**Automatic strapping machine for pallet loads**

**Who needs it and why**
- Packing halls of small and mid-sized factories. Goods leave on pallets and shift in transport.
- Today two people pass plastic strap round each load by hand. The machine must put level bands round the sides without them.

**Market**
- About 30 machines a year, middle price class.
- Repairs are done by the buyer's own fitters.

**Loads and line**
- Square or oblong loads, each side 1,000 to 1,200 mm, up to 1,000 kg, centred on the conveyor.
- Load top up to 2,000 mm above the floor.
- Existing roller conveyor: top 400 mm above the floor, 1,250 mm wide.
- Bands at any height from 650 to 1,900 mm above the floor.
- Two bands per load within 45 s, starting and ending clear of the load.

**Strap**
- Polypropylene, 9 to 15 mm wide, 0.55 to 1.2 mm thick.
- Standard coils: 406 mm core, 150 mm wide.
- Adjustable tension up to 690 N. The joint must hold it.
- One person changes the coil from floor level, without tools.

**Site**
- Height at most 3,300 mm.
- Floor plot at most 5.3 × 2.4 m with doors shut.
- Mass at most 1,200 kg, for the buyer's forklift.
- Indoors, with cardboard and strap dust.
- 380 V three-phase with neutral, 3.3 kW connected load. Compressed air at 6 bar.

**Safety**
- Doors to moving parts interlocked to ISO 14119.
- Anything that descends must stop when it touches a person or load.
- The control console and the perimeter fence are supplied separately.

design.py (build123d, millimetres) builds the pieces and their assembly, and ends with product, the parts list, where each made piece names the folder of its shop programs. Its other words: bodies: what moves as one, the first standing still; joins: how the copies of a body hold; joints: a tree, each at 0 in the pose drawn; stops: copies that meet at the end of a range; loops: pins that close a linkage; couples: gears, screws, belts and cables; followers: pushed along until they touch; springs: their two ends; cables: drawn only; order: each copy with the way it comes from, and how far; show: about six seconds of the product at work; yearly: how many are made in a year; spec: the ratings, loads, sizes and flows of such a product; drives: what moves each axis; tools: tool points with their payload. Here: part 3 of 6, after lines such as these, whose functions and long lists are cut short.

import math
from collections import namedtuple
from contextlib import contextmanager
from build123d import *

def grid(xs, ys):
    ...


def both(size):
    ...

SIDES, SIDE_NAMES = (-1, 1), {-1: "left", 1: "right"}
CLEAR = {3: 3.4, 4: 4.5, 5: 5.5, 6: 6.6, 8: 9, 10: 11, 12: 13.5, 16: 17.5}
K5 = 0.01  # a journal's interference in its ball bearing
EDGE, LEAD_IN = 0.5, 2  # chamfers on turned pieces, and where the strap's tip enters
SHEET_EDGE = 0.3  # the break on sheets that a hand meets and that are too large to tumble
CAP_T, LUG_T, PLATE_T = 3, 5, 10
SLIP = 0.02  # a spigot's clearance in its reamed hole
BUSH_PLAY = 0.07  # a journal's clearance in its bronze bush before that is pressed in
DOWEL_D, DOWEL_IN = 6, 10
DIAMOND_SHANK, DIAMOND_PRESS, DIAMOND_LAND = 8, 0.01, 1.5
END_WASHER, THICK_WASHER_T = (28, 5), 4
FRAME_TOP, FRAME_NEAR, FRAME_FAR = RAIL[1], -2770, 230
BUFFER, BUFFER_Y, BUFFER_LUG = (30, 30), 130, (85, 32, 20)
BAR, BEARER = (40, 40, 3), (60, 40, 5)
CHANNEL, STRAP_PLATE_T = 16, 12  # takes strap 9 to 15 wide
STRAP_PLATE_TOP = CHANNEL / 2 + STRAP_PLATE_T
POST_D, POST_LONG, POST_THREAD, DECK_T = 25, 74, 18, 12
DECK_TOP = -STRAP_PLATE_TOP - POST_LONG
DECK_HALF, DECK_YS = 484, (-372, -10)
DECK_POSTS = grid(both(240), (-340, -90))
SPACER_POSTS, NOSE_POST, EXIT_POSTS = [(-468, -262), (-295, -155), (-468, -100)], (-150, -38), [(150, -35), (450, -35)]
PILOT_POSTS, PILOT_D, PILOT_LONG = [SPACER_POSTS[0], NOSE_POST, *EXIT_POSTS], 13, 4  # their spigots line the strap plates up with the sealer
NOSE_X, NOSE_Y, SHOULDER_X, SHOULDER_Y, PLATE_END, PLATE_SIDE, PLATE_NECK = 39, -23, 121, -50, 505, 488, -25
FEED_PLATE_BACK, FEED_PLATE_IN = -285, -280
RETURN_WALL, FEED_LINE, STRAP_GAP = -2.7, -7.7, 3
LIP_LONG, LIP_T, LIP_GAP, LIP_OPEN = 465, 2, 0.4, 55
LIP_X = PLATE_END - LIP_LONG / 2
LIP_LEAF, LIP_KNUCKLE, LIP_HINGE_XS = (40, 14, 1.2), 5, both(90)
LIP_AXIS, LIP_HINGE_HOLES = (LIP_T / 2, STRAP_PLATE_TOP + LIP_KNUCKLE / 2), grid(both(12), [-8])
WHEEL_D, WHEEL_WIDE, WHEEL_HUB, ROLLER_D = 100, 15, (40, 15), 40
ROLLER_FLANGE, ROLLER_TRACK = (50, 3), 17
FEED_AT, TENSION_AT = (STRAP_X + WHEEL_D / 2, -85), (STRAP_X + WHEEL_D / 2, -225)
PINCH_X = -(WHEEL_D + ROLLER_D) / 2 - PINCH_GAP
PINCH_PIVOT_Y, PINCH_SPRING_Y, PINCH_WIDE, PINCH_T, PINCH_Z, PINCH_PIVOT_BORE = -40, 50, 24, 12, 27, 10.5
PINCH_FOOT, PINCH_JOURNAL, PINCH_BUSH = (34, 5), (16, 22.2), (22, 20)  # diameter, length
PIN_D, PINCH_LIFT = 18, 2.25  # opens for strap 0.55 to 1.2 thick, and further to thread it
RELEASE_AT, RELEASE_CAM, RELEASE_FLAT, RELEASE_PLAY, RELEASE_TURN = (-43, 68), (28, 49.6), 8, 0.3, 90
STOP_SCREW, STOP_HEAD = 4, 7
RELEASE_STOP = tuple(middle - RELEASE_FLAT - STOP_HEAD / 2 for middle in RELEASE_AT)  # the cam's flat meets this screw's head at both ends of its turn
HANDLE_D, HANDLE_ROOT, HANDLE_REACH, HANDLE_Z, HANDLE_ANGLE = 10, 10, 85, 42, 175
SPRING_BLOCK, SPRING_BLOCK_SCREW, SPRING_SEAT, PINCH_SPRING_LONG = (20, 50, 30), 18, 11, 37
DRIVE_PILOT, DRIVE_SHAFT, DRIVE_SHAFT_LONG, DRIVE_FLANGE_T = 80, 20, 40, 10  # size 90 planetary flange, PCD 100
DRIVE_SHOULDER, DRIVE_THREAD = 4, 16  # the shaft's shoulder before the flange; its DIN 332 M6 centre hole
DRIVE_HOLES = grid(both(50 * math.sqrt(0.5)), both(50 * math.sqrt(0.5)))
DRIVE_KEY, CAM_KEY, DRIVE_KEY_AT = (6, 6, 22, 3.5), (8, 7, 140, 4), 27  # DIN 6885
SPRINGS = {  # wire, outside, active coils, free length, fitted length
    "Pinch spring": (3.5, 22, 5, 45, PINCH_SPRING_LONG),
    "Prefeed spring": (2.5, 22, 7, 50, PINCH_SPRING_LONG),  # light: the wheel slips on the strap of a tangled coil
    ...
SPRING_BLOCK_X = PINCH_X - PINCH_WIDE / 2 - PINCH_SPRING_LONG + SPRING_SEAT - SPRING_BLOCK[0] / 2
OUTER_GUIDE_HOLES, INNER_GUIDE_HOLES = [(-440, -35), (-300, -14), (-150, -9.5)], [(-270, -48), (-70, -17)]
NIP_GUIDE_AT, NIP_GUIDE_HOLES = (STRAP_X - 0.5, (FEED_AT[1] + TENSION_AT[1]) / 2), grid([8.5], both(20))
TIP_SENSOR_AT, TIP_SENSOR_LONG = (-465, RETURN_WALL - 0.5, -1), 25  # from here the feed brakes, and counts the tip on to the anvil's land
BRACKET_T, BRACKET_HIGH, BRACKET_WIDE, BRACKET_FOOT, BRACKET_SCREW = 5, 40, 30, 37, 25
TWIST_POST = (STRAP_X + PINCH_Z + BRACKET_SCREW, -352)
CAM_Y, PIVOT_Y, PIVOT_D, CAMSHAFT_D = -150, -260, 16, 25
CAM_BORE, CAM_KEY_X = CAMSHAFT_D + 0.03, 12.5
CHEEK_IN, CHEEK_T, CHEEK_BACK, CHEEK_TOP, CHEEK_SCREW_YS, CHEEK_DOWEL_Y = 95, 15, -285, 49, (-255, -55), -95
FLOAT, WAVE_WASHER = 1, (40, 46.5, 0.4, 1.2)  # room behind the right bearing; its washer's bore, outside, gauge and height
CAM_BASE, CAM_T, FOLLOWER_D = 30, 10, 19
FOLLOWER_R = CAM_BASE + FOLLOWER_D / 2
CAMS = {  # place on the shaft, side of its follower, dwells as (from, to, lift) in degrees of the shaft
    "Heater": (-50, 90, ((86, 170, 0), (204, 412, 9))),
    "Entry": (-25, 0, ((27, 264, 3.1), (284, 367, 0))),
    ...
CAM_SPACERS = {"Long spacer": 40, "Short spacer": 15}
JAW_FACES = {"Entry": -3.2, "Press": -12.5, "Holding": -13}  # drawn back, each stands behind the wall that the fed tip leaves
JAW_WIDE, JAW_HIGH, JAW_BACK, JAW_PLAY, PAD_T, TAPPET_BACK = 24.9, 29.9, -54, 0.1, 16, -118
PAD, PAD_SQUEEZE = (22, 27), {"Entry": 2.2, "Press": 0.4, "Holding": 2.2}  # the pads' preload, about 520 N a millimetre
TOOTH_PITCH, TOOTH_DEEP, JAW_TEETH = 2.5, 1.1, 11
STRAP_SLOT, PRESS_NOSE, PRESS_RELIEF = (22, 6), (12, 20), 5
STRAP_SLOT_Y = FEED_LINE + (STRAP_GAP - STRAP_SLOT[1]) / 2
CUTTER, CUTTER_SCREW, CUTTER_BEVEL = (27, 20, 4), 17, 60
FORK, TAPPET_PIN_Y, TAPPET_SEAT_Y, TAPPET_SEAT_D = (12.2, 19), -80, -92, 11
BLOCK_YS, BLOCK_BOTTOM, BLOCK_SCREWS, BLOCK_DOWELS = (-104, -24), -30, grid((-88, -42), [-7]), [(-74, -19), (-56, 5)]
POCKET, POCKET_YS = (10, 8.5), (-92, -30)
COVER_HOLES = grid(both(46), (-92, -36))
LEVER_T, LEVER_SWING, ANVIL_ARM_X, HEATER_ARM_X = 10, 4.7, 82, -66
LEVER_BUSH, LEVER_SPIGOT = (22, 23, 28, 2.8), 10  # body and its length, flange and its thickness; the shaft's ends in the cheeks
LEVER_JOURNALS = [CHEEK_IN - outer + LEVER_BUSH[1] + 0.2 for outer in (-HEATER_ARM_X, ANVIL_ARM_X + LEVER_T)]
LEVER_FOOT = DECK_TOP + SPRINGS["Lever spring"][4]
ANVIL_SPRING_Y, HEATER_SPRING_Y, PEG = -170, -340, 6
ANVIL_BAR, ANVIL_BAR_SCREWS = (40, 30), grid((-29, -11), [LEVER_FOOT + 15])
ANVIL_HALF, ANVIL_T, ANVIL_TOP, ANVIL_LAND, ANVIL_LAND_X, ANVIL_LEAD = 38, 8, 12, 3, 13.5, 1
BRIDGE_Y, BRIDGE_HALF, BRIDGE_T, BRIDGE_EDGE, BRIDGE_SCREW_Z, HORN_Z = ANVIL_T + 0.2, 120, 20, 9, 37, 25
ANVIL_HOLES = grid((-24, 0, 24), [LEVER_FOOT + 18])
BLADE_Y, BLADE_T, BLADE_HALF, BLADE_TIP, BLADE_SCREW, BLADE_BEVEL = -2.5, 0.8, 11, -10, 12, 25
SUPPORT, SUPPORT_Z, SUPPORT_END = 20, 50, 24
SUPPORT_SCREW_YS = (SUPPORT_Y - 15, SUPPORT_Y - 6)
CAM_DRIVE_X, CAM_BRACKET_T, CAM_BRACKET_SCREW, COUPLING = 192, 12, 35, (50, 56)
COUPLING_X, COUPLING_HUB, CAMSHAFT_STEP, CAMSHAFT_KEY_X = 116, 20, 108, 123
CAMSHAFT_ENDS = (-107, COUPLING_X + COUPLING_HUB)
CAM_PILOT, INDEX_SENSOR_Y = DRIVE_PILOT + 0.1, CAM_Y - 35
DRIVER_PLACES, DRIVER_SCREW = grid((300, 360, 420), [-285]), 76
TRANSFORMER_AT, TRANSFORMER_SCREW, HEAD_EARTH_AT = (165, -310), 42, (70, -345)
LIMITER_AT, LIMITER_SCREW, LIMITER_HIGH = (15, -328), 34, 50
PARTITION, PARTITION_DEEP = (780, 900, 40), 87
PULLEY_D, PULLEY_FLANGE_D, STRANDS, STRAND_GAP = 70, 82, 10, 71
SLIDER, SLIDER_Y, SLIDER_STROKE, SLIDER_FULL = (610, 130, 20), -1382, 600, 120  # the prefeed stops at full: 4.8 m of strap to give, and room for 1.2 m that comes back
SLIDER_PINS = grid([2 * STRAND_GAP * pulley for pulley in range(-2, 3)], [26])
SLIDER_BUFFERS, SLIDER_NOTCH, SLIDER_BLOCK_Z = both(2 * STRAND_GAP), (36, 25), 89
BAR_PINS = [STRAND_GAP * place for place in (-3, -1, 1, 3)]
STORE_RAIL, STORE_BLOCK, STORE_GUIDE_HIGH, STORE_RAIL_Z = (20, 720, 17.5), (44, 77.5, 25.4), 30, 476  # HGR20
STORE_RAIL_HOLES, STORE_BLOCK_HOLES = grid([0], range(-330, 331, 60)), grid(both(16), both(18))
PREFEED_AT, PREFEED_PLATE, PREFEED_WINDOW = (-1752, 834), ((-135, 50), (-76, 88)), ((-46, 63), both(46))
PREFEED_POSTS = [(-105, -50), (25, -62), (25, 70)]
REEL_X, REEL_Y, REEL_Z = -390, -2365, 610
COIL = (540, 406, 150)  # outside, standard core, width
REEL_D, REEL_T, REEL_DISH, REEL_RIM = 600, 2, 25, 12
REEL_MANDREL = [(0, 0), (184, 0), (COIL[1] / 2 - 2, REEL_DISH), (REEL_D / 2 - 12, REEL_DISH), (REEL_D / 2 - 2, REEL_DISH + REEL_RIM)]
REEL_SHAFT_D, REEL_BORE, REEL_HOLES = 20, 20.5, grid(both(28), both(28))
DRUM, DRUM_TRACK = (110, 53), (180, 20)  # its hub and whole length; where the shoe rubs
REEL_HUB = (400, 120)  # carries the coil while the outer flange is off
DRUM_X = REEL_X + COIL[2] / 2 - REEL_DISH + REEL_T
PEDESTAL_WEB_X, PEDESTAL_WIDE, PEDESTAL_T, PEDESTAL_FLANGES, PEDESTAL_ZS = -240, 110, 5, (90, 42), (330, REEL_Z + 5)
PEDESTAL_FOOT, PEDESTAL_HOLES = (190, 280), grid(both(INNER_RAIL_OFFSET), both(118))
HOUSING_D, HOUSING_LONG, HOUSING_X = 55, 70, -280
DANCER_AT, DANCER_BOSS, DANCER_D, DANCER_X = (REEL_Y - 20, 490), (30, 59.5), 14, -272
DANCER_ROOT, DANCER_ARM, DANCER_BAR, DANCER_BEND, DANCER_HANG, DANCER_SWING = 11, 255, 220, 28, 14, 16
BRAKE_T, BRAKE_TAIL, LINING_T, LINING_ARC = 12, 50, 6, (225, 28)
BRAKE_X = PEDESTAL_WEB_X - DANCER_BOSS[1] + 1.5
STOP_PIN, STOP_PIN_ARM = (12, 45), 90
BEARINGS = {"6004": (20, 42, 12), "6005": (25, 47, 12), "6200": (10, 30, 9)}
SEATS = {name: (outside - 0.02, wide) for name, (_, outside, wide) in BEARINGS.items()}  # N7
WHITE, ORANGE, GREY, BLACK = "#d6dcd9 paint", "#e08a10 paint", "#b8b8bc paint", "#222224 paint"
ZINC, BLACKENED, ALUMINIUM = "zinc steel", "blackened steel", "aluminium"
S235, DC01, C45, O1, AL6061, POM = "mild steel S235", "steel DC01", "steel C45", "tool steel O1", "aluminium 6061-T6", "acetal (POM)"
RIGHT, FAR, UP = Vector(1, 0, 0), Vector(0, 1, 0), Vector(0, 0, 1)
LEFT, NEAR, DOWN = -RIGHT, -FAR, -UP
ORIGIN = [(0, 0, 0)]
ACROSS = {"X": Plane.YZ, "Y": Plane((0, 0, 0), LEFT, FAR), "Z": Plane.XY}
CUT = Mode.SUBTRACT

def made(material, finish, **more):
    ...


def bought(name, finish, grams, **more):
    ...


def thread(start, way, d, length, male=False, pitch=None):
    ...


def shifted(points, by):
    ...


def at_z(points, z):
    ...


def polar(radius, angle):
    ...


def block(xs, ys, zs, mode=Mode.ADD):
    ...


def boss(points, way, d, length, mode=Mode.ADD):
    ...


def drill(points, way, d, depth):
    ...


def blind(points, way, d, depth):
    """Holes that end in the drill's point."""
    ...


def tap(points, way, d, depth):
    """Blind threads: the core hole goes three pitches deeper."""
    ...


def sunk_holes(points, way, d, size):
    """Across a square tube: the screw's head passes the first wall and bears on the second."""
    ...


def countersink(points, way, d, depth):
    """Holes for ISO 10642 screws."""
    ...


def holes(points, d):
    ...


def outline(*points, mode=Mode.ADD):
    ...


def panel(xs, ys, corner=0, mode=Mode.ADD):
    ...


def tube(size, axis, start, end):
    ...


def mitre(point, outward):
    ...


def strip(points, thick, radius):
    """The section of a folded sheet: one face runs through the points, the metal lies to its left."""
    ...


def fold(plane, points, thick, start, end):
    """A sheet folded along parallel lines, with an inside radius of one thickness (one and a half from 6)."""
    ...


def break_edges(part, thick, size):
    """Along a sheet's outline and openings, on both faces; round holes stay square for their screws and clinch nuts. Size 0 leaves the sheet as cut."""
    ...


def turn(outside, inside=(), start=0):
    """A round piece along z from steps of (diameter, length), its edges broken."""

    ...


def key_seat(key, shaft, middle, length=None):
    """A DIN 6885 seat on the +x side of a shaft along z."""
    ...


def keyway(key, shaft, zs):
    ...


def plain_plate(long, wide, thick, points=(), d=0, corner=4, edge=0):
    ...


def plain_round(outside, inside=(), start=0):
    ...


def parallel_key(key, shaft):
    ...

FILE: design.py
@made(AL6061, ALUMINIUM)
def make_prefeed_plate():
    with BuildPart() as part:
        with BuildSketch():
            panel(*PREFEED_PLATE, 8)
            station_holes()
            holes(PREFEED_POSTS, CLEAR[8])
        extrude(amount=STRAP_PLATE_T)
    return part.part


@made(S235, WHITE)
def make_prefeed_post():
    with BuildPart() as part:
        boss(ORIGIN, UP, 20, PARTITION_DEEP - STRAP_PLATE_TOP)
        tap(ORIGIN, UP, 8, POST_THREAD)
    return part.part


@made(S235, WHITE)
def make_pulley_bar():
    wide, high, wall = BEARER
    with BuildPart() as part:
        tube(BEARER, "Y", *both(BAR_PINS[-1] + 30))
        sunk_holes([(wide / 2, y, 0) for y in BAR_PINS], LEFT, 8, BEARER)
        drill([((BUFFER[0] - wide) / 2, y, -high / 2) for y in SLIDER_BUFFERS], UP, 8, wall)
    return part.part


@made(S235, WHITE)
def make_rail_pad():
    return plain_plate(STORE_RAIL[0] + 10, STORE_RAIL[1], PLATE_T, STORE_RAIL_HOLES, 5)


STORE_GUIDE = "linear guide HGR20, rail 720 with one HGH20CA block"


@bought(STORE_GUIDE, "steel", 1590)
def make_store_rail():
    wide, long, high = STORE_RAIL
    with BuildPart() as part:
        with BuildSketch(Plane.XZ):
            panel(both(wide / 2), (0, high))
            holes(grid(both(wide / 2), [11]), 5)
        extrude(amount=long / 2, both=True)
        with Locations(*at_z(STORE_RAIL_HOLES, high)):
            CounterBoreHole(3, 4.75, 8.5)
    return part.part


@bought(STORE_GUIDE, "steel", 300, threads=[thread(point, DOWN, 5, 7) for point in at_z(STORE_BLOCK_HOLES, STORE_GUIDE_HIGH)])
def make_store_block():
    (wide, long, high), (rail, _, top) = STORE_BLOCK, STORE_RAIL
    with BuildPart() as part:
        with BuildSketch(Plane.XZ):
            panel(both(wide / 2), (STORE_GUIDE_HIGH - high, STORE_GUIDE_HIGH), 1)
            panel(both(rail / 2 + 0.03), (0, top + 0.03), mode=CUT)
            with Locations(*grid(both(rail / 2), [11])):
                Circle(2.47)
        extrude(amount=long / 2, both=True)
        drill(at_z(STORE_BLOCK_HOLES, STORE_GUIDE_HIGH), DOWN, 5, 7)
    return part.part


@made(S235, ZINC)
def make_store_slider():
    (long, high, thick), (wide, deep) = SLIDER, SLIDER_NOTCH
    with BuildPart() as part:  # its weight keeps 14 N in the strap, and draws back what the head gives back
        with BuildSketch():
            panel(both(long / 2), (0, high), 8)
            with Locations(*grid(SLIDER_BUFFERS, [high])):
                Rectangle(wide, 2 * deep, mode=CUT)
            holes(SLIDER_PINS, CLEAR[8])
            holes(shifted(STORE_BLOCK_HOLES, (0, SLIDER_BLOCK_Z)), CLEAR[5])
        extrude(amount=thick)
    return part.part


# ---------------------------------------------------------------- dispenser


@made(S235, WHITE)
def make_pedestal(edge=SHEET_EDGE):
    half, (wide, narrow), (knee, top) = PEDESTAL_WIDE / 2, PEDESTAL_FLANGES, PEDESTAL_ZS
    with BuildPart() as part:
        fold(Plane.XY, [(wide, half), (0, half), (0, -half), (wide, -half)], PEDESTAL_T, FRAME_TOP + PLATE_T, top)
        with BuildSketch(Plane.XZ):
            outline((wide, knee), (wide, top), (narrow, top))
        extrude(amount=half, both=True, mode=CUT)
        drill([(0, 0, REEL_Z)], RIGHT, HOUSING_D + 0.2, PEDESTAL_T)
        drill([(0, DANCER_AT[0] - REEL_Y, DANCER_AT[1])], RIGHT, 10, PEDESTAL_T)
        break_edges(part, PEDESTAL_T, edge)
    return part.part


@made(S235, WHITE)
def make_pedestal_foot():
    return plain_plate(*PEDESTAL_FOOT, PLATE_T, PEDESTAL_HOLES, CLEAR[12])


@made(S235, WHITE)
def make_reel_housing():
    seat, wide = SEATS["6004"]
    return plain_round([(HOUSING_D, HOUSING_LONG)], [(seat, wide), (seat - 6, HOUSING_LONG - 2 * wide), (seat, wide)])


REEL_COLLAR = HOUSING_X - DRUM_X - DRUM[1]
REEL_SHAFT_STEPS = [(20, 50), (16, 6), (REEL_SHAFT_D, 144), (26, REEL_COLLAR), (REEL_SHAFT_D + K5, HOUSING_LONG - 1), (13, 4), (16, 20)]
REEL_SHAFT_START = -sum(length for _, length in REEL_SHAFT_STEPS[:3])
REEL_KEY_AT = -DRUM[1] + 16


@made(C45, ZINC)
def make_reel_shaft():
    with BuildPart() as part:  # M20 for the wing nut, M16 behind the bearings
        turn(REEL_SHAFT_STEPS, start=REEL_SHAFT_START)
        key_seat(DRIVE_KEY, REEL_SHAFT_D, REEL_KEY_AT)
    return part.part


@made("cast iron", BLACKENED)
def make_brake_drum():
    with BuildPart() as part:
        turn([(DRUM[0], DRUM[1] - DRUM_TRACK[1]), DRUM_TRACK], [(REEL_SHAFT_D, DRUM[1])])
        keyway(DRIVE_KEY, REEL_SHAFT_D, (0, DRUM[1]))
        tap(REEL_HOLES, UP, 8, 17)
    return part.part


@made(DC01, BLACK)
def make_reel_flange():
    with BuildPart() as part:
        revolve(Plane.XZ * strip(REEL_MANDREL[::-1], REEL_T, 3 * REEL_T), Axis.Z)
        drill(ORIGIN, DOWN, REEL_BORE, REEL_T)
        drill(REEL_HOLES, DOWN, CLEAR[8], REEL_T)
    return part.part


@made(DC01, BLACK)
def make_reel_hub():
    return sleeve(REEL_HUB[0] - 2 * REEL_T, *REEL_HUB)


def hub_seat():
    """Where the hub's inner edge meets the back of the flange's cone."""
    (foot, _), (top, high) = REEL_MANDREL[1:3]
    slope = math.atan2(high, top - foot)
    return (REEL_HUB[0] / 2 - REEL_T - foot) * math.tan(slope) - REEL_T / math.cos(slope)


@made(S235, BLACKENED)
def make_reel_spacer():
    long = HOUSING_LONG - 2 * BEARINGS["6004"][2]  # takes the nut's force from one inner ring to the other
    return plain_round([(26, long)], [(REEL_SHAFT_D + 0.2, long)])


@made(S235, ZINC)
def make_reel_washer():
    with BuildPart() as part:
        with BuildSketch():
            Circle(DRUM[0] / 2)
            holes([(0, 0)], REEL_BORE)
        extrude(amount=LUG_T)
    return part.part


@bought("coil of machine-grade PP strap 15 x 0.8, core 406 x 150", "#232326 plastic", 13500, material="PP", prop=True)
def make_strap_coil():
    with BuildPart() as part:
        Cylinder(COIL[0] / 2, COIL[2])
        Hole(COIL[1] / 2)
        chamfer(part.edges().filter_by(GeomType.CIRCLE), 2)
    return part.part


@made(S235, ZINC)
def make_dancer_boss():
    with BuildPart() as part:
        turn([DANCER_BOSS], [(12, DANCER_BOSS[1])])
        blind([(DANCER_BOSS[0] / 2, 0, PEDESTAL_WEB_X - DANCER_X)], LEFT, DANCER_D + 0.5, DANCER_BOSS[0] / 2 - DANCER_ROOT)
    return part.part


@made("structural steel S355", ZINC)
def make_dancer_rod():
    with BuildPart() as part:
        with BuildLine() as path:
            FilletPolyline((DANCER_ROOT, 0, 0), (DANCER_ARM, 0, 0), (DANCER_ARM, 0, DANCER_BAR), radius=DANCER_BEND)
        with BuildSketch(Plane.YZ.offset(DANCER_ROOT)):
            Circle(DANCER_D / 2)
        sweep(path=path.line)
    return part.part


DRUM_FROM_DANCER = (REEL_Y - DANCER_AT[0], REEL_Z - DANCER_AT[1])


def shoe_sector(inner, outer):
    start, span = LINING_ARC
    with BuildSketch() as sector, Locations(DRUM_FROM_DANCER):
        Circle(outer)
        Circle(inner, mode=CUT)
        outline((0, 0), polar(2 * outer, start), polar(2 * outer, start + span), mode=Mode.INTERSECT)
    return sector.sketch


@made(S235, ZINC)
def make_brake_lever():
    shoe, (start, span) = DRUM_TRACK[0] / 2 + LINING_T, LINING_ARC
    back = shoe_sector(shoe, shoe + 16)
    with BuildPart() as part:
        with BuildSketch():
            add(back)
            outline((-20, 0), *shifted([polar(shoe + 14, start), polar(shoe + 6, start + span)], DRUM_FROM_DANCER))
            Circle(DANCER_BOSS[0] / 2 + 9)
            panel((-20, 0), (-BRAKE_TAIL - 15, 0))
            panel((0, PEG), (-BRAKE_TAIL - PEG, PEG - BRAKE_TAIL))
            holes([(0, 0)], DANCER_BOSS[0] + 0.3)
        extrude(amount=BRAKE_T)
    return part.part


@made("rubber NBR", "black rubber")
def make_brake_lining():
    with BuildPart() as part:
        extrude(shoe_sector(DRUM_TRACK[0] / 2, DRUM_TRACK[0] / 2 + LINING_T), BRAKE_T)
    return part.part


SPRING_LUG = (PEDESTAL_WEB_X - BRAKE_X + 8, 30, 8)


@made(S235, WHITE)
def make_spring_lug():
    return plain_plate(*SPRING_LUG, [(8 + BRAKE_T / 2 - SPRING_LUG[0] / 2, 0)], 8, corner=0)


@made(S235, WHITE)
def make_dancer_stop():
    with BuildPart() as part:
        boss(ORIGIN, UP, *STOP_PIN)
    return part.part


# ---------------------------------------------------------------- wheel stations

FEED_DRIVE = "servo gear motor 230 V 750 W 2.4 Nm 3000 rpm, encoder, planetary 5:1"
TENSION_DRIVE = "servo gear motor 230 V 750 W 2.4 Nm, 4500 rpm at most, encoder, planetary 7:1"
CAM_DRIVE = "servo gear motor 230 V 400 W 1.27 Nm 3000 rpm, encoder, planetary 25:1"
PREFEED_DRIVE = "brushless gear motor with built-in driver 230 V 200 W 0.64 Nm 3000 rpm, encoder, planetary 25:1"
GEAR_LONG, MOTOR_LONG = 95, {"Feed": 125, "Tension": 125, "Cam": 110, "Prefeed": 90}
SHAFT_THREAD = [thread((0, 0, -DRIVE_SHAFT_LONG), UP, 6, DRIVE_THREAD)]


def gearmotor(long):
    with BuildPart() as part:
        with BuildSketch():
            RectangleRounded(90, 90, 8)
            holes(DRIVE_HOLES, CLEAR[6])
        extrude(amount=DRIVE_FLANGE_T)
        boss([(0, 0, -3)], UP, DRIVE_PILOT, GEAR_LONG + 3)
        with BuildSketch(Plane.XY.offset(GEAR_LONG)):
            Rectangle(82, 82)
            holes(DRIVE_HOLES, 20)
        extrude(amount=long)
        block((41, 58), both(12), (GEAR_LONG + long - 50, GEAR_LONG + long - 10))  # keyed socket for power and encoder
        drill([(0, 0, -3)], UP, 25.1, 30)
        drill([(0, 0, 5)], UP, 32.1, 10)
    return part.part


def gearmotor_shaft():
    with BuildPart() as part:
        turn([(DRIVE_SHAFT, DRIVE_SHAFT_LONG - DRIVE_SHOULDER), (25, DRIVE_SHOULDER + 5.1), (32, 9.8), (25, 12)], start=-DRIVE_SHAFT_LONG)
        key_seat(DRIVE_KEY, DRIVE_SHAFT, -DRIVE_KEY_AT)
        drill([(0, 0, -DRIVE_SHAFT_LONG)], UP, 6, DRIVE_THREAD)
    return part.part


@bought(FEED_DRIVE, "#2b2d30 paint", 4700)
def make_feed_gearmotor():
    return gearmotor(MOTOR_LONG["Feed"])


@bought(FEED_DRIVE, "steel", 220, threads=SHAFT_THREAD)
def make_feed_output():
    return gearmotor_shaft()


@bought(TENSION_DRIVE, "#2b2d30 paint", 4700)
def make_tension_gearmotor():
    return gearmotor(MOTOR_LONG["Tension"])


@bought(TENSION_DRIVE, "steel", 220, threads=SHAFT_THREAD)
def make_tension_output():
    return gearmotor_shaft()


@bought(CAM_DRIVE, "#2b2d30 paint", 4300)
def make_cam_gearmotor():
    return gearmotor(MOTOR_LONG["Cam"])


@bought(CAM_DRIVE, "steel", 220, threads=SHAFT_THREAD)
def make_cam_output():
    return gearmotor_shaft()


@bought(PREFEED_DRIVE, "#2b2d30 paint", 3600)
def make_prefeed_gearmotor():
    return gearmotor(MOTOR_LONG["Prefeed"])


@bought(PREFEED_DRIVE, "steel", 220, threads=SHAFT_THREAD)
def make_prefeed_output():
    return gearmotor_shaft()


@bought("parallel key DIN 6885 A 6x6x22", "steel", 6)
def make_drive_key():
    return parallel_key(DRIVE_KEY, DRIVE_SHAFT)


WHEEL_FOOT = -WHEEL_WIDE / 2 - WHEEL_HUB[1]


@made(C45, BLACKENED)
def make_strap_wheel():
    with BuildPart() as part:  # the rim is knurled and hardened
        turn([WHEEL_HUB, (WHEEL_D, WHEEL_WIDE)], [(DRIVE_SHAFT, WHEEL_WIDE + WHEEL_HUB[1])], WHEEL_FOOT)
        keyway(DRIVE_KEY, DRIVE_SHAFT, (WHEEL_FOOT, WHEEL_WIDE))
        with PolarLocations(34, 6, 30):
            Hole(8)
    return part.part


@made(C45, BLACKENED)
def make_wheel_spacer():
    long = STRAP_PLATE_TOP - DRIVE_SHOULDER - WHEEL_WIDE / 2  # centres the wheel between the strap plates
    return plain_round([(28, long)], [(DRIVE_SHAFT + 0.2, long)])


@made(C45, BLACKENED)
def make_end_washer():
    with BuildPart() as part:
        boss(ORIGIN, UP, *END_WASHER)
        Hole(CLEAR[6] / 2)
    return part.part


@made(C45, ZINC)
def make_strap_roller():
    seat, wide = SEATS["6200"]
    return plain_round([(ROLLER_D, WHEEL_WIDE)], [(seat, (WHEEL_WIDE + wide) / 2), (seat - 4, (WHEEL_WIDE - wide) / 2)], -WHEEL_WIDE / 2)

@made(C45, ZINC)
def make_prefeed_roller():
    (seat, wide), (_, flange) = SEATS["6200"], ROLLER_FLANGE
    outer = ROLLER_TRACK / 2 + flange
    with BuildPart() as part:  # the flange laps the wheel's open side, and the strap runs between it and the plate
        turn([ROLLER_FLANGE, (ROLLER_D, (ROLLER_TRACK + WHEEL_WIDE) / 2)], [(seat, outer + wide / 2), (seat - 4, (WHEEL_WIDE - wide) / 2)], -outer)
    return part.part


def flanged(d, flange_d):
    (seat, wide), whole = SEATS["6200"], ROLLER_TRACK + 2 * ROLLER_FLANGE[1]
    with BuildPart() as part:
        turn([(flange_d, whole)], [(seat, (whole + wide) / 2), (seat - 4, (whole - wide) / 2)], -whole / 2)
        with BuildSketch(Plane.XZ):
            panel((d / 2, flange_d), both(ROLLER_TRACK / 2))
        revolve(axis=Axis.Z, mode=CUT)
    return part.part


@made(C45, ZINC)
def make_flanged_roller():
    return flanged(ROLLER_D, ROLLER_FLANGE[0])


@made(AL6061, ALUMINIUM)
def make_store_pulley():
    return flanged(PULLEY_D, PULLEY_FLANGE_D)


CLIP_GROOVE, CLIP_LAND, PIN_THREAD = (8, 1.05), 2, 15  # DIN 6799 8


@made(C45, ZINC)
def make_roller_pin():
    bore, _, wide = BEARINGS["6200"]
    with BuildPart() as part:
        turn([(bore + K5, CLIP_LAND), CLIP_GROOVE, (bore + K5, wide), (14, 4), (PIN_D, PINCH_Z - wide / 2 - 4)], start=-wide / 2 - CLIP_GROOVE[1] - CLIP_LAND)
        tap([(0, 0, PINCH_Z)], DOWN, 8, PIN_THREAD)
    return part.part


@made(S235, ZINC)
def make_roller_bracket():
    with BuildPart() as part:  # the roller's axis is z, the foot lies on y = -BRACKET_HIGH
        fold(Plane.YZ, [(-BRACKET_HIGH, BRACKET_FOOT), (-BRACKET_HIGH, 0), (BRACKET_WIDE / 2, 0)], BRACKET_T, *both(BRACKET_WIDE / 2))
        drill(ORIGIN, UP, CLEAR[8], BRACKET_T)
        drill([(0, -BRACKET_HIGH, BRACKET_SCREW)], FAR, CLEAR[8], BRACKET_T)
    return part.part


@made(S235, ZINC)
def make_pinch_lever():
    half, nose, y = PINCH_WIDE / 2, RELEASE_AT[0] - RELEASE_FLAT - RELEASE_PLAY - PINCH_X, RELEASE_AT[1]
    with BuildPart() as part:
        with BuildSketch():
            outline((half, PINCH_PIVOT_Y), (half, y - 11), (nose, y - 4), (nose, y + 14), (8, y + 14), (-half, y - 6), (-half, PINCH_PIVOT_Y))
            with Locations((0, PINCH_PIVOT_Y)):
                Circle(PINCH_FOOT[0] / 2)
            holes([(0, PINCH_PIVOT_Y)], PINCH_BUSH[0])
            holes([(0, 0)], CLEAR[8])
        extrude(amount=PINCH_T)
        drill([(half, PINCH_SPRING_Y, PINCH_T / 2)], LEFT, 8, PINCH_WIDE)  # swings clear of the gap screw
    return part.part


@made(C45, BLACKENED)
def make_pinch_pivot():
    d, long = PINCH_JOURNAL  # the wide foot takes the lever's tilting moment
    return plain_round([PINCH_FOOT, (d - BUSH_PLAY, long)], [(PINCH_PIVOT_BORE, PINCH_FOOT[1] + long)])


@made("phosphor bronze", "bronze")
def make_pinch_bush():
    (d, long), flange = PINCH_BUSH, PINCH_Z - STRAP_PLATE_TOP - PINCH_FOOT[1] - 0.1
    return plain_round([(28, flange), (d + 0.03, long)], [(PINCH_JOURNAL[0], flange + long)], -flange)


HANDLE_WAY = Vector(polar(1, HANDLE_ANGLE))


@made(S235, ZINC)
def make_release_cam():
    d, long = RELEASE_CAM
    with BuildPart() as part:  # a quarter turn lifts the pinch lever on to the round, where it stays
        turn([RELEASE_CAM], [(12, long)])
        block((-d, -RELEASE_FLAT), both(d), (0, long / 2), CUT)
        blind([HANDLE_WAY * (d / 2) + UP * HANDLE_Z], -HANDLE_WAY, HANDLE_D + 0.2, d / 2 - HANDLE_ROOT)
    return part.part


@made(S235, ZINC)
def make_release_handle():
    with BuildPart() as part:
        boss(ORIGIN, UP, HANDLE_D, HANDLE_REACH - HANDLE_ROOT)
    return part.part


@made(AL6061, ALUMINIUM)
def make_spring_block():
    thick, long, high = SPRING_BLOCK
    seat = [(thick / 2, 0, PINCH_Z + PINCH_T / 2 - STRAP_PLATE_TOP)]
    with BuildPart() as part:
        block(both(thick / 2), both(long / 2), (0, high))
        drill(seat, LEFT, SPRINGS["Pinch spring"][1] + 1, SPRING_SEAT)
        drill(seat, LEFT, 6, thick)
        drill(grid([0], both(SPRING_BLOCK_SCREW)), UP, CLEAR[6], high)
    return part.part


def coil_spring(name):
    wire, outside, _, _, fitted = SPRINGS[name]
    with BuildPart() as part:
        boss(ORIGIN, UP, outside, fitted)
        Hole(outside / 2 - wire)
    return part.part


@made("spring steel", "steel")
def make_pinch_spring():
    return coil_spring("Pinch spring")


@made("spring steel", "steel")
def make_prefeed_spring():
    return coil_spring("Prefeed spring")


@made("spring steel", "steel")
def make_lever_spring():
    return coil_spring("Lever spring")


@made("spring steel", "steel")
def make_clamp_spring():
    return coil_spring("Clamp spring")


@made("spring steel", "steel")
def make_brake_spring():
    return coil_spring("Brake spring")


def station_holes():
    holes([(0, 0)], DRIVE_PILOT + 0.4)
    holes(DRIVE_HOLES + grid([SPRING_BLOCK_X], (PINCH_SPRING_Y - SPRING_BLOCK_SCREW, PINCH_SPRING_Y + SPRING_BLOCK_SCREW)), 6)
    holes([(PINCH_X, 0)], PIN_D + 2 * PINCH_LIFT)
    holes([(PINCH_X, PINCH_PIVOT_Y), RELEASE_AT], 10)
    holes([RELEASE_STOP], STOP_SCREW)


# ---------------------------------------------------------------- head frame and strap path

NIP_SCREWS = shifted([(side * x, y) for side in SIDES for x, y in NIP_GUIDE_HOLES], NIP_GUIDE_AT)
GUIDE_SCREWS = OUTER_GUIDE_HOLES + INNER_GUIDE_HOLES + NIP_SCREWS
CHEEK_FEET, CHEEK_DOWELS = (grid(both(CHEEK_IN + CHEEK_T / 2), ys) for ys in (CHEEK_SCREW_YS, [CHEEK_DOWEL_Y]))
CAM_BRACKET_FEET = grid([CAM_DRIVE_X - CAM_BRACKET_T / 2], (CAM_Y - CAM_BRACKET_SCREW, CAM_Y + CAM_BRACKET_SCREW))
LEVER_SPRING_PLACES = grid(both(CHEEK_IN - SPRINGS["Lever spring"][1] / 2 - 0.2), [ANVIL_SPRING_Y]) + [(HEATER_ARM_X + LEVER_T / 2, HEATER_SPRING_Y)]
ELECTRIC_FEET = [(place, DRIVER_SCREW) for place in DRIVER_PLACES] + [(TRANSFORMER_AT, TRANSFORMER_SCREW), (LIMITER_AT, LIMITER_SCREW)]
ELECTRIC_SCREWS = [(x, y + dy) for (x, y), screw in ELECTRIC_FEET for dy in both(screw)]
FEED_RUN = Vector(-NOSE_X, FEED_LINE) - Vector(FEED_AT)
FEED_SLANT = math.atan2(FEED_RUN.Y, FEED_RUN.X) - math.asin((WHEEL_D + STRAP_GAP) / 2 / FEED_RUN.length)


def feed_wall(radius, x):
    """A point on the tangent that leads from the feed wheel to the entry jaw."""
    return (x, FEED_AT[1] + (radius + (x - FEED_AT[0]) * math.sin(FEED_SLANT)) / math.cos(FEED_SLANT))


def mouth_edges(part):
    """The lower and the upper edge of a strap plate's end, where the tip runs in."""
    return part.edges().filter_by(Axis.Y).group_by(Axis.X)[0].sort_by(Axis.Z)


def lip_threads(side):
    for x in LIP_HINGE_XS:
        holes(shifted(LIP_HINGE_HOLES, (side * LIP_X + x, 0)), 4)


def post_holes(posts):
    for post in posts:
        holes([post], PILOT_D if post in PILOT_POSTS else CLEAR[8])


@made(AL6061, ALUMINIUM)
def make_head_deck():
    with BuildPart() as part:
        with BuildSketch():
            panel(both(DECK_HALF), DECK_YS, 10)
            post_holes(DECK_POSTS + SPACER_POSTS + EXIT_POSTS + [NOSE_POST, TWIST_POST])
            holes(CHEEK_FEET + CAM_BRACKET_FEET, CLEAR[8])
            holes(CHEEK_DOWELS, DOWEL_D)
            holes(LEVER_SPRING_PLACES, 8)
            holes(ELECTRIC_SCREWS + [HEAD_EARTH_AT], 5)
        extrude(amount=DECK_T)
    return part.part


@made(AL6061, ALUMINIUM)
def make_head_post():
    with BuildPart() as part:
        turn([(POST_D, POST_LONG)])
        tap(ORIGIN, UP, 8, POST_THREAD)
        tap([(0, 0, POST_LONG)], DOWN, 8, POST_THREAD)
    return part.part


@made(AL6061, ALUMINIUM)
def make_pilot_post():
    spigot = (PILOT_D - SLIP, PILOT_LONG)
    with BuildPart() as part:
        turn([spigot, (POST_D, POST_LONG), spigot], start=-PILOT_LONG)
        tap([(0, 0, -PILOT_LONG)], UP, 8, POST_THREAD + PILOT_LONG)
        tap([(0, 0, POST_LONG + PILOT_LONG)], DOWN, 8, POST_THREAD + PILOT_LONG)
    return part.part


@made(AL6061, ALUMINIUM)
def make_plate_spacer():
    return plain_round([(POST_D, CHANNEL)], [(CLEAR[8], CHANNEL)])


def feed_plate_outline():
    outline((-PLATE_END, 0), (-NOSE_X, 0), (-NOSE_X, NOSE_Y), (-SHOULDER_X, NOSE_Y), (-SHOULDER_X, SHOULDER_Y), (FEED_PLATE_IN, -70),
            (FEED_PLATE_IN, FEED_PLATE_BACK), (-PLATE_SIDE, FEED_PLATE_BACK), (-PLATE_SIDE, PLATE_NECK), (-PLATE_END, PLATE_NECK))
    lip_threads(-1)


@made(AL6061, ALUMINIUM)
def make_motor_plate():
    with BuildPart() as part:
        with BuildSketch():
            feed_plate_outline()
            holes(SPACER_POSTS + [NOSE_POST], CLEAR[8])
            with Locations(FEED_AT, TENSION_AT):
                station_holes()
            holes(GUIDE_SCREWS, 5)
        extrude(amount=STRAP_PLATE_T)
        chamfer(mouth_edges(part)[0], LEAD_IN)
    return part.part


@made(AL6061, ALUMINIUM)
def make_feed_table():
    with BuildPart() as part:
        with BuildSketch():
            feed_plate_outline()
            post_holes(SPACER_POSTS + [NOSE_POST])
            holes([FEED_AT, TENSION_AT], WHEEL_HUB[0] + 6)
            holes(GUIDE_SCREWS, CLEAR[5])
        extrude(amount=STRAP_PLATE_T)
        chamfer(mouth_edges(part)[1], LEAD_IN)
    return part.part


EXIT_BACK = [(PLATE_END, PLATE_NECK), (PLATE_SIDE, PLATE_NECK), (PLATE_SIDE, SHOULDER_Y), (SHOULDER_X, SHOULDER_Y), (SHOULDER_X, NOSE_Y), (NOSE_X, NOSE_Y)]


@made(AL6061, ALUMINIUM)
def make_exit_plate():
    with BuildPart() as part:
        with BuildSketch():
            outline((NOSE_X, 0), (PLATE_END, 0), *EXIT_BACK)
            post_holes(EXIT_POSTS)
            lip_threads(1)
        extrude(amount=STRAP_PLATE_T)
        chamfer(mouth_edges(part), LEAD_IN)
    return part.part


def guide(points, rounded, clear_of, screws):
    """An acetal strap guide as high as the channel; rounded: its inside corners."""
    with BuildPart() as part:
        with BuildSketch() as plan:
            outline(*points)
            for corner in rounded:
                fillet(plan.vertices().sort_by_distance((*corner, 0))[0], 6)
            for centres, d in [*clear_of, *screws]:
                holes(centres, d)
        extrude(amount=CHANNEL)
    return part.part


@made(POM, "white plastic")
def make_exit_guide():
    inner = [(PLATE_SIDE - 8, PLATE_NECK), (SHOULDER_X + 8, NOSE_Y)]
    points = [(NOSE_X, JAW_FACES["Holding"] - LEAD_IN), (200, RETURN_WALL), (PLATE_END, RETURN_WALL), (PLATE_END, PLATE_NECK), inner[0],
              (inner[0][0], SHOULDER_Y), (inner[1][0], SHOULDER_Y), inner[1], (NOSE_X, NOSE_Y)]
    return guide(points, inner, [], [(EXIT_POSTS, CLEAR[8])])


@made(POM, "white plastic")
def make_outer_guide():
    radius, (x, y), neck = WHEEL_D / 2 + STRAP_GAP, FEED_AT, (-455, PLATE_NECK)
    points = [(-PLATE_END, RETURN_WALL - 2), (35 - PLATE_END, RETURN_WALL), (-NOSE_X, RETURN_WALL), feed_wall(radius - 0.7, -NOSE_X),
              feed_wall(radius, x - radius * math.sin(FEED_SLANT)), (x - 10, y + 13), (neck[0], y + 13), neck, (-PLATE_END, PLATE_NECK)]
    blank = guide(points, [neck], [([FEED_AT], 2 * radius), ([(x + PINCH_X - 1, y)], ROLLER_D + 3.5)], [(OUTER_GUIDE_HOLES, CLEAR[5])])
    with BuildPart() as part:
        add(blank)
        drill([(TIP_SENSOR_AT[0], 0, CHANNEL / 2 + TIP_SENSOR_AT[2])], NEAR, 4, -PLATE_NECK)
    return part.part


@made(POM, "white plastic")
def make_inner_guide():
    tip, inner = FEED_AT[0] + 17, (-SHOULDER_X - 8, NOSE_Y)
    points = [feed_wall(WHEEL_D / 2, tip), feed_wall(WHEEL_D / 2, -NOSE_X), (-NOSE_X, NOSE_Y), inner, (inner[0], SHOULDER_Y), (FEED_PLATE_IN, -68), (tip, -68)]
    return guide(points, [inner], [([FEED_AT], WHEEL_D + 2)], [(INNER_GUIDE_HOLES, CLEAR[5]), ([NOSE_POST], CLEAR[8])])


@made(POM, "white plastic")
def make_nip_guide():
    half = [(STRAP_GAP / 2, 38), (2.5, 47), (4.5, 47), (15.5, 28)]
    return guide(half + [(x, -y) for x, y in half[::-1]], [], [], [(NIP_GUIDE_HOLES, CLEAR[5])])


@made("stainless steel 304", "stainless steel")
def make_strap_lip(edge=SHEET_EDGE):
    with BuildPart() as part:  # a sprung flap: it keeps the strap in while it is fed, and swings open when it is pulled out
        with BuildSketch(Plane.XZ):
            panel(both(LIP_LONG / 2), (LIP_GAP / 2, STRAP_PLATE_TOP - 0.5))
            holes(grid(both(TIP_SENSOR_AT[0] + LIP_X), [0]), 6)  # the tip sensor's window
        extrude(amount=-LIP_T)
        break_edges(part, LIP_T, edge)
    return part.part


LIP_HINGE = "spring hinge 40 x 28, stainless, closing with 0.03 Nm, one leaf to weld on"


@bought(LIP_HINGE, "stainless steel", 9)
def make_plate_leaf():
    (long, wide, thick), (y, z) = LIP_LEAF, LIP_AXIS
    with BuildPart() as part:
        block(both(long / 2), (y - wide, y), (STRAP_PLATE_TOP, STRAP_PLATE_TOP + thick))
        boss([(-long / 2, y, z)], RIGHT, LIP_KNUCKLE - 0.2, long)
        block(both(long / 4), (y - 3, y + 3), (STRAP_PLATE_TOP, z + 3), CUT)
        boss([(-long / 2, y, z)], RIGHT, 2.4, long)
        drill(at_z(LIP_HINGE_HOLES, STRAP_PLATE_TOP), UP, CLEAR[4], thick)
    return part.part


@bought(LIP_HINGE, "stainless steel", 7)
def make_lip_leaf():
    (long, wide, thick), (y, z) = LIP_LEAF, LIP_AXIS
    neck = long / 4 - 0.1
    with BuildPart() as part:
        block(both(long / 2), (LIP_T, LIP_T + thick), (z - wide, z - 4))
        block(both(neck), (LIP_T, LIP_T + thick), (z - wide, z))
        boss([(-neck, y, z)], RIGHT, LIP_KNUCKLE - 0.2, 2 * neck)
        drill([(-neck, y, z)], RIGHT, 2.5, 2 * neck)
    return part.part


# ---------------------------------------------------------------- sealer


def cheek_seat(side):
    """The left bearing locates the camshaft; the right one floats, H7."""
    _, outside, wide = BEARINGS["6005"]
    return SEATS["6005"] if side < 0 else (outside + SLIP, wide + FLOAT)


def cheek(side):
    seat, deep = cheek_seat(side)
    with BuildPart() as part:
        with BuildSketch(Plane.YZ):
            panel((CHEEK_BACK, BLOCK_YS[1]), (DECK_TOP, CHEEK_TOP))
            fillet(vertices().group_by(Axis.Y)[-1].sort_by(Axis.X)[0], 15)
            panel((BLOCK_YS[1], BRIDGE_Y), both(CHEEK_TOP))  # two horns reach round the strap to the bridges
            panel((BLOCK_YS[1], 2 * BRIDGE_Y), both(HORN_Z), 2, CUT)
            holes([(CAM_Y, 0)], BEARINGS["6005"][1] - 6)
            holes(BLOCK_SCREWS, CLEAR[8])
            holes(BLOCK_DOWELS, DOWEL_D)
            holes([(PIVOT_Y, 0)], PILOT_D)
            if side < 0:
                holes([(INDEX_SENSOR_Y, 0)], 12)
        extrude(amount=side * CHEEK_T)
        drill([(0, CAM_Y, 0)], RIGHT * side, seat, deep)
        chamfer(part.edges().filter_by(GeomType.CIRCLE).filter_by(lambda e: abs(e.radius - seat / 2) < 0.01 and abs(e.center().X) < 0.01), EDGE)
        tap([(side * CHEEK_T / 2, y, DECK_TOP) for y in CHEEK_SCREW_YS], UP, 8, 16)
        blind([(side * CHEEK_T / 2, CHEEK_DOWEL_Y, DECK_TOP)], UP, DOWEL_D, DOWEL_IN + 2)
        tap([(side * CHEEK_T / 2, BRIDGE_Y, z) for z in both(BRIDGE_SCREW_Z)], NEAR, 8, 18)
    return part.part


@made(AL6061, ALUMINIUM)
def make_left_cheek():
    return cheek(-1)


@made(AL6061, ALUMINIUM)
def make_right_cheek():
    return cheek(1)


@bought("wave washer 40 x 46.5 x 0.4 for a 47 bearing seat", BLACKENED, 1.4, material="spring steel", flexible=True)
def make_wave_washer():
    bore, outside, thick, high = WAVE_WASHER
    half, crest = outside / 2 + 0.5, high - thick
    with BuildPart() as part:
        with BuildSketch(Plane.XZ):
            with BuildLine():
                for z in (0, thick):
                    ThreePointArc((-half, z), (0, z + crest), (half, z))
                for x in both(half):
                    Line((x, 0), (x, thick))
            make_face()
        extrude(amount=half, both=True)
        Cylinder(outside / 2, 4 * high, mode=Mode.INTERSECT)
        Hole(bore / 2)
    return part.part


@made(AL6061, ALUMINIUM)
def make_cam_bracket():
    with BuildPart() as part:
        with BuildSketch(Plane.YZ):
            panel(both(52), (DECK_TOP, 52))
            fillet(vertices().group_by(Axis.Y)[-1], 10)
            holes([(0, 0)], CAM_PILOT)
            holes(DRIVE_HOLES, 6)
        extrude(amount=-CAM_BRACKET_T)
        tap([(-CAM_BRACKET_T / 2, y, DECK_TOP) for y in both(CAM_BRACKET_SCREW)], UP, 8, 16)
    return part.part


BLOCK_TOP = (JAW_HIGH + JAW_PLAY) / 2


@made("cast iron", BLACKENED)
def make_clamp_guide():
    with BuildPart() as part:
        block(both(CHEEK_IN), BLOCK_YS, (BLOCK_BOTTOM, BLOCK_TOP))
        block(both((3 * JAW_WIDE + JAW_PLAY) / 2), BLOCK_YS, both(BLOCK_TOP), CUT)
        with BuildSketch(Plane.XY.offset(-BLOCK_TOP)):
            for name in JAW_FACES:
                panel((CAMS[name][0] - POCKET[0] / 2, CAMS[name][0] + POCKET[0] / 2), POCKET_YS, 4.4)
            with Locations((0, POCKET_YS[1] - POCKET[0] / 2)):  # a flat seat for the three springs
                SlotOverall(72, POCKET[0])
        extrude(amount=-POCKET[1], mode=CUT)
        tap(at_z(COVER_HOLES, BLOCK_TOP), DOWN, 6, 13)
        for side in SIDES:
            tap([(side * CHEEK_IN, y, z) for y, z in BLOCK_SCREWS], LEFT * side, 8, 18)
            dowel, diamond = ((side * CHEEK_IN, y, z) for y, z in BLOCK_DOWELS)
            blind([dowel], LEFT * side, DOWEL_D, DOWEL_IN + 2)
            blind([diamond], LEFT * side, DIAMOND_SHANK, DOWEL_IN + EDGE)
    return part.part


@bought("diamond locating pin, hardened and ground, head 6 f7 x 10, shank 8 m6 x 10", "steel", 5.2)
def make_diamond_pin():
    radius = DOWEL_D / 2
    with BuildPart() as part:  # relieved along x, toward the round dowel: the holes' distance may be 0.04 off
        turn([(DIAMOND_SHANK + DIAMOND_PRESS, DOWEL_IN), (DOWEL_D - SLIP, DOWEL_IN)], start=-DOWEL_IN)  # the cheek shuts the shank in
        with BuildSketch():
            Circle(DOWEL_D)
            half = [(DIAMOND_LAND / 2, -radius), (radius - 1, 0), (DIAMOND_LAND / 2, radius)]
            outline(*half, *[(-x, -y) for x, y in half], mode=CUT)
        extrude(amount=DOWEL_IN, mode=CUT)
    return part.part


@made(C45, BLACKENED)
def make_clamp_cover():
    return plain_plate(110, BLOCK_YS[1] - BLOCK_YS[0], PLATE_T, shifted(COVER_HOLES, (0, -sum(BLOCK_YS) / 2)), CLEAR[6])


@made("alloy steel 42CrMo4", "steel")
def make_camshaft():
    start, end = CAMSHAFT_ENDS
    with BuildPart() as part:
        turn([(CAMSHAFT_D + K5, CAMSHAFT_STEP - start), (DRIVE_SHAFT, end - CAMSHAFT_STEP)], start=start)
        key_seat(CAM_KEY, CAMSHAFT_D, CAM_KEY_X)
        key_seat(DRIVE_KEY, DRIVE_SHAFT, CAMSHAFT_KEY_X)
    return part.part


@bought("parallel key DIN 6885 A 8x7x140", "steel", 61)
def make_cam_key():
    return parallel_key(CAM_KEY, CAMSHAFT_D)


def cam(name):
    """Dwells joined by straight flanks; the keyways of all cams lie in line."""
    _, follower, dwells = CAMS[name]
    rim = lambda angle, lift: polar(CAM_BASE + lift, follower - angle)
    flanks = [sorted([(end, lift), (start, to)], key=lambda corner: corner[1]) for (_, end, lift), (start, _, to) in zip(dwells, dwells[1:] + dwells[:1])]
    with BuildPart() as part:
        with BuildSketch() as disc:
            with BuildLine():
                for start, end, lift in dwells:
                    ThreePointArc(rim(start, lift), rim((start + end) / 2, lift), rim(end, lift))
                for foot, nose in flanks:
                    Line(rim(*foot), rim(*nose))
            make_face()
            for foot, nose in flanks:
                fillet(disc.vertices().sort_by_distance((*rim(*foot), 0))[0], 12)
                fillet(disc.vertices().sort_by_distance((*rim(*nose), 0))[0], 5)
            holes([(0, 0)], CAM_BORE)
        extrude(amount=CAM_T / 2, both=True)
        keyway(CAM_KEY, CAMSHAFT_D, both(CAM_T))
    return part.part


CAM_STEEL = "case-hardening steel 16MnCr5"


@made(CAM_STEEL, "steel")
def make_heater_cam():
    return cam("Heater")


@made(CAM_STEEL, "steel")
def make_entry_cam():
    return cam("Entry")


@made(CAM_STEEL, "steel")
def make_press_cam():
    return cam("Press")


@made(CAM_STEEL, "steel")
def make_holding_cam():
    return cam("Holding")


@made(CAM_STEEL, "steel")
def make_anvil_cam():
    return cam("Anvil")


def cam_spacer(name):
    long = CAM_SPACERS[name]
    with BuildPart() as part:  # the nose bears on a bearing's inner ring only
        turn([(36, long - 2), (31, 2)], [(CAMSHAFT_D + 0.2, long)])
        keyway(CAM_KEY, CAMSHAFT_D, (0, long))
    return part.part


@made(S235, BLACKENED)
def make_long_spacer():
    return cam_spacer("Long spacer")


@made(S235, BLACKENED)
def make_short_spacer():
    return cam_spacer("Short spacer")


COUPLING_SCREW_XS = (COUPLING_X + COUPLING_HUB / 2, COUPLING_X + COUPLING[1] - COUPLING_HUB / 2)


@bought("Oldham coupling 50 x 56, steel and bronze, 100 Nm, bores 20 with keyways", BLACKENED, 700, threads=[thread((COUPLING[0] / 2, 0, x - COUPLING_X), LEFT, 6, 12) for x in COUPLING_SCREW_XS])
def make_cam_coupling():
    (d, long), bore = COUPLING, (DRIVE_SHAFT, COUPLING_HUB + 0.5)
    with BuildPart() as part:  # its two hubs and the disc between the shafts' ends are drawn as one
        turn([(d, COUPLING_HUB), (d - 2, long - 2 * COUPLING_HUB), (d, COUPLING_HUB)], [bore, (12, long - 2 * bore[1]), bore])
        for start in (0, long - COUPLING_HUB):
            keyway(DRIVE_KEY, DRIVE_SHAFT, (start, start + COUPLING_HUB))
        drill([(COUPLING[0] / 2, 0, x - COUPLING_X) for x in COUPLING_SCREW_XS], LEFT, 6, COUPLING[0] / 2)
    return part.part


@made(C45, "steel")
def make_tappet():
    front = JAW_BACK - PAD_T
    with BuildPart() as part:
        block(both(JAW_WIDE / 2), (TAPPET_BACK, front), both(JAW_HIGH / 2))
        block(both(FORK[0] / 2), (TAPPET_BACK, TAPPET_BACK + FORK[1]), both(JAW_HIGH), CUT)
        drill([(0, front, 0)], NEAR, CLEAR[6], front - TAPPET_BACK)
        drill([(0, TAPPET_SEAT_Y, 0)], NEAR, TAPPET_SEAT_D, FORK[1])
        drill([(-JAW_WIDE / 2, CAM_Y + FOLLOWER_R, 0)], RIGHT, 6, JAW_WIDE)
        drill([(0, TAPPET_PIN_Y, -JAW_HIGH / 2)], UP, 6, JAW_HIGH / 2)
    return part.part


@bought("yoke track roller NATR6, needle bearing 6 x 19 x 12", "steel", 20)
def make_tappet_roller():
    return plain_round([(14, 0.5), (FOLLOWER_D, 11), (14, 0.5)], [(6, 12)], -6)  # its ring turns on needles, but is drawn fast


@bought("stud track roller 19 x 11, needle bearing, short M8 stud", "steel", 29, threads=[thread((0, 0, 0), DOWN, 8, LEVER_T, True)])
def make_lever_roller():
    return plain_round([(8, LEVER_T), (14, 1), (FOLLOWER_D, 11)], start=-LEVER_T)  # its ring turns on needles, but is drawn fast


@made("rubber NBR", "#b5482a rubber")
def make_spring_pad():
    return plain_plate(*PAD, PAD_T, [(0, 0)], 11.5)  # 90 Shore A: takes up the strap's thickness, and has room to bulge


def jaw_blank(name):
    back = JAW_BACK - PAD_SQUEEZE[name]
    block(both(JAW_WIDE / 2), (back, JAW_FACES[name]), both(JAW_HIGH / 2))
    tap([(0, back, 0)], FAR, 6, 16)


def tooth_places():
    return [(tooth - (JAW_TEETH - 1) / 2) * TOOTH_PITCH for tooth in range(JAW_TEETH)]


def jaw_teeth(face):
    with BuildSketch() as grooves:
        with Locations(*grid(tooth_places(), [face])):
            Rectangle(TOOTH_DEEP * math.sqrt(2), TOOTH_DEEP * math.sqrt(2), rotation=45)
    extrude(grooves.sketch, JAW_HIGH, both=True, mode=CUT)


@made(O1, "steel")
def make_entry_jaw():
    with BuildPart() as part:  # the strap is fed through the slot, whose edge is the cutter's counter-blade
        jaw_blank("Entry")
        jaw_teeth(JAW_FACES["Entry"])
        with BuildSketch(Plane.YZ), Locations((STRAP_SLOT_Y, 0)):
            SlotOverall(*STRAP_SLOT, rotation=90)  # deep enough for the strap to run free while the jaw grips its tip
        extrude(amount=JAW_WIDE, both=True, mode=CUT)
    return part.part


@made(O1, "steel")
def make_holding_jaw():
    with BuildPart() as part:
        jaw_blank("Holding")
        jaw_teeth(JAW_FACES["Holding"])
        mitre((-JAW_WIDE / 2, JAW_FACES["Holding"] - LEAD_IN, 0), LEFT + FAR)
    return part.part


@made(O1, "steel")
def make_press_jaw():
    face, half = JAW_FACES["Press"], JAW_WIDE / 2
    with BuildPart() as part:
        jaw_blank("Press")
        for side in SIDES:
            block(both(half), (face - PRESS_NOSE[0], face), (side * PRESS_NOSE[1] / 2, side * JAW_HIGH), CUT)
        block((half - PRESS_RELIEF, half), (face - PRESS_RELIEF, face), both(JAW_HIGH), CUT)
        block((-half, CUTTER[2] - half), (face - CUTTER[0], face), both(JAW_HIGH), CUT)
        drill([(-half, face - CUTTER_SCREW, 0)], RIGHT, 4, JAW_WIDE)
    return part.part


@made(O1, "steel")
def make_cutter():
    long, wide, thick = CUTTER
    with BuildPart() as part:  # the edge lies along y at the origin
        with BuildSketch(Plane.XZ):
            outline((0, 0), (long, 0), (long, thick), (thick / math.tan(math.radians(CUTTER_BEVEL)), thick))
        extrude(amount=wide / 2, both=True)
        countersink([(CUTTER_SCREW, 0, 0)], UP, 4, thick)
    return part.part


@made(C45, "steel")
def make_lever_shaft():
    journal, spigot, (left, right) = PIVOT_D - BUSH_PLAY, (PILOT_D - SLIP, LEVER_SPIGOT), LEVER_JOURNALS
    with BuildPart() as part:
        turn([spigot, (journal, left), (22, 2 * CHEEK_IN - left - right), (journal, right), spigot], start=-CHEEK_IN - LEVER_SPIGOT)
        for end in SIDES:
            tap([(0, 0, end * (CHEEK_IN + LEVER_SPIGOT))], DOWN * end, 6, POST_THREAD)
    return part.part


@made("phosphor bronze", "bronze")
def make_lever_bush():
    body, long, flange, thick = LEVER_BUSH
    return plain_round([(flange, thick), (body + 0.03, long)], [(PIVOT_D, thick + long)], -thick)


def lever(points, spring_y, bores, sunk=(), side=1):
    with BuildPart() as part:
        with BuildSketch(Plane.YZ):
            outline(*points)
            with Locations((PIVOT_Y, 0)):
                Circle(20)
            with Locations((spring_y, LEVER_FOOT)):
                Rectangle(PEG, 2 * PEG)
            for centres, d in [([(PIVOT_Y, 0)], LEVER_BUSH[0]), *bores]:
                holes(centres, d)
        extrude(amount=LEVER_T)
        if sunk:
            countersink([(LEVER_T * (side > 0), y, z) for y, z in sunk], LEFT * side, 6, LEVER_T)
    return part.part


def anvil_arm(side, bores):
    top = LEVER_FOOT + ANVIL_BAR[1]
    points = [(PIVOT_Y + 10, 14), (CAM_Y - 40, -26), (CAM_Y + 25, -26), (CAM_Y + 38, top), (0, top), (0, LEVER_FOOT), (CAM_Y - 50, LEVER_FOOT), (PIVOT_Y - 11, -13)]
    return lever(points, ANVIL_SPRING_Y, bores, ANVIL_BAR_SCREWS, side)


@made(S235, BLACKENED)
def make_left_anvil_arm():
    return anvil_arm(-1, [])


@made(S235, BLACKENED)
def make_right_anvil_arm():
    return anvil_arm(1, [([(CAM_Y, -FOLLOWER_R)], 8)])


HEATER_RAISED = Pos(0, PIVOT_Y) * Rot(LEVER_SWING, 0, 0) * Pos(0, -PIVOT_Y)


def raised(points):
    """Points of the heater lever, given with the blade in the strap, as they lie with it withdrawn."""
    return [tuple((HEATER_RAISED * Pos(0, y, z)).position)[1:] for y, z in points]


@made(S235, BLACKENED)
def make_heater_arm():
    reach = raised([(CAM_Y - 40, 27), (BLADE_Y, SUPPORT_Z - 13), (BLADE_Y, SUPPORT_Z + 13), (CAM_Y - 50, 53)])
    tail = [(PIVOT_Y - 11, 13), (HEATER_SPRING_Y - 13, LEVER_FOOT + 15), (HEATER_SPRING_Y - 13, LEVER_FOOT), (HEATER_SPRING_Y + 14, LEVER_FOOT), (PIVOT_Y + 11, -13)]
    return lever(reach + tail, HEATER_SPRING_Y, [(raised([(CAM_Y, FOLLOWER_R)]), 8), (raised(grid(SUPPORT_SCREW_YS, [SUPPORT_Z])), CLEAR[4])])


@made(S235, BLACKENED)
def make_anvil_bar():
    with BuildPart() as part:
        block(both(ANVIL_ARM_X), (-ANVIL_BAR[0], 0), (LEVER_FOOT, LEVER_FOOT + ANVIL_BAR[1]))
        tap([(x, 0, z) for x, z in ANVIL_HOLES], NEAR, 6, 15)
        for side in SIDES:
            tap([(side * ANVIL_ARM_X, y, z) for y, z in ANVIL_BAR_SCREWS], LEFT * side, 6, 13)
    return part.part


@made(O1, "steel")
def make_anvil():
    with BuildPart() as part:  # the land stops the strap's tip and takes the holding jaw
        block(both(ANVIL_HALF), (0, ANVIL_T), (LEVER_FOOT, ANVIL_TOP))
        chamfer(part.edges().filter_by(Axis.Z).sort_by_distance((-ANVIL_HALF, 0, 0))[0], LEAD_IN)
        mitre((0, ANVIL_T, ANVIL_TOP - ANVIL_LEAD), FAR + UP)  # leads it in behind the upper bridge
        block((ANVIL_LAND_X, ANVIL_HALF), (-ANVIL_LAND, 0), both(ANVIL_TOP))
        countersink([(x, ANVIL_T, z) for x, z in ANVIL_HOLES], NEAR, 6, ANVIL_T)
    return part.part


@made(C45, BLACKENED)
def make_anvil_bridge():
    with BuildPart() as part:  # one above the strap and one below: they back the anvil against the jaws, and meet the load
        with BuildSketch(ACROSS["Y"].offset(BRIDGE_Y)):
            panel(both(BRIDGE_HALF), (HORN_Z, CHEEK_TOP))
            panel(both(ANVIL_HALF - 1), (BRIDGE_EDGE, HORN_Z))  # the strap lips swing out beside this tongue
            fillet(vertices().group_by(Axis.Y)[1].sort_by(Axis.X)[1:3], 4)
        extrude(amount=BRIDGE_T)
        countersink([(x, BRIDGE_Y + BRIDGE_T, BRIDGE_SCREW_Z) for x in both(CHEEK_IN + CHEEK_T / 2)], NEAR, 8, BRIDGE_T)
    return part.part
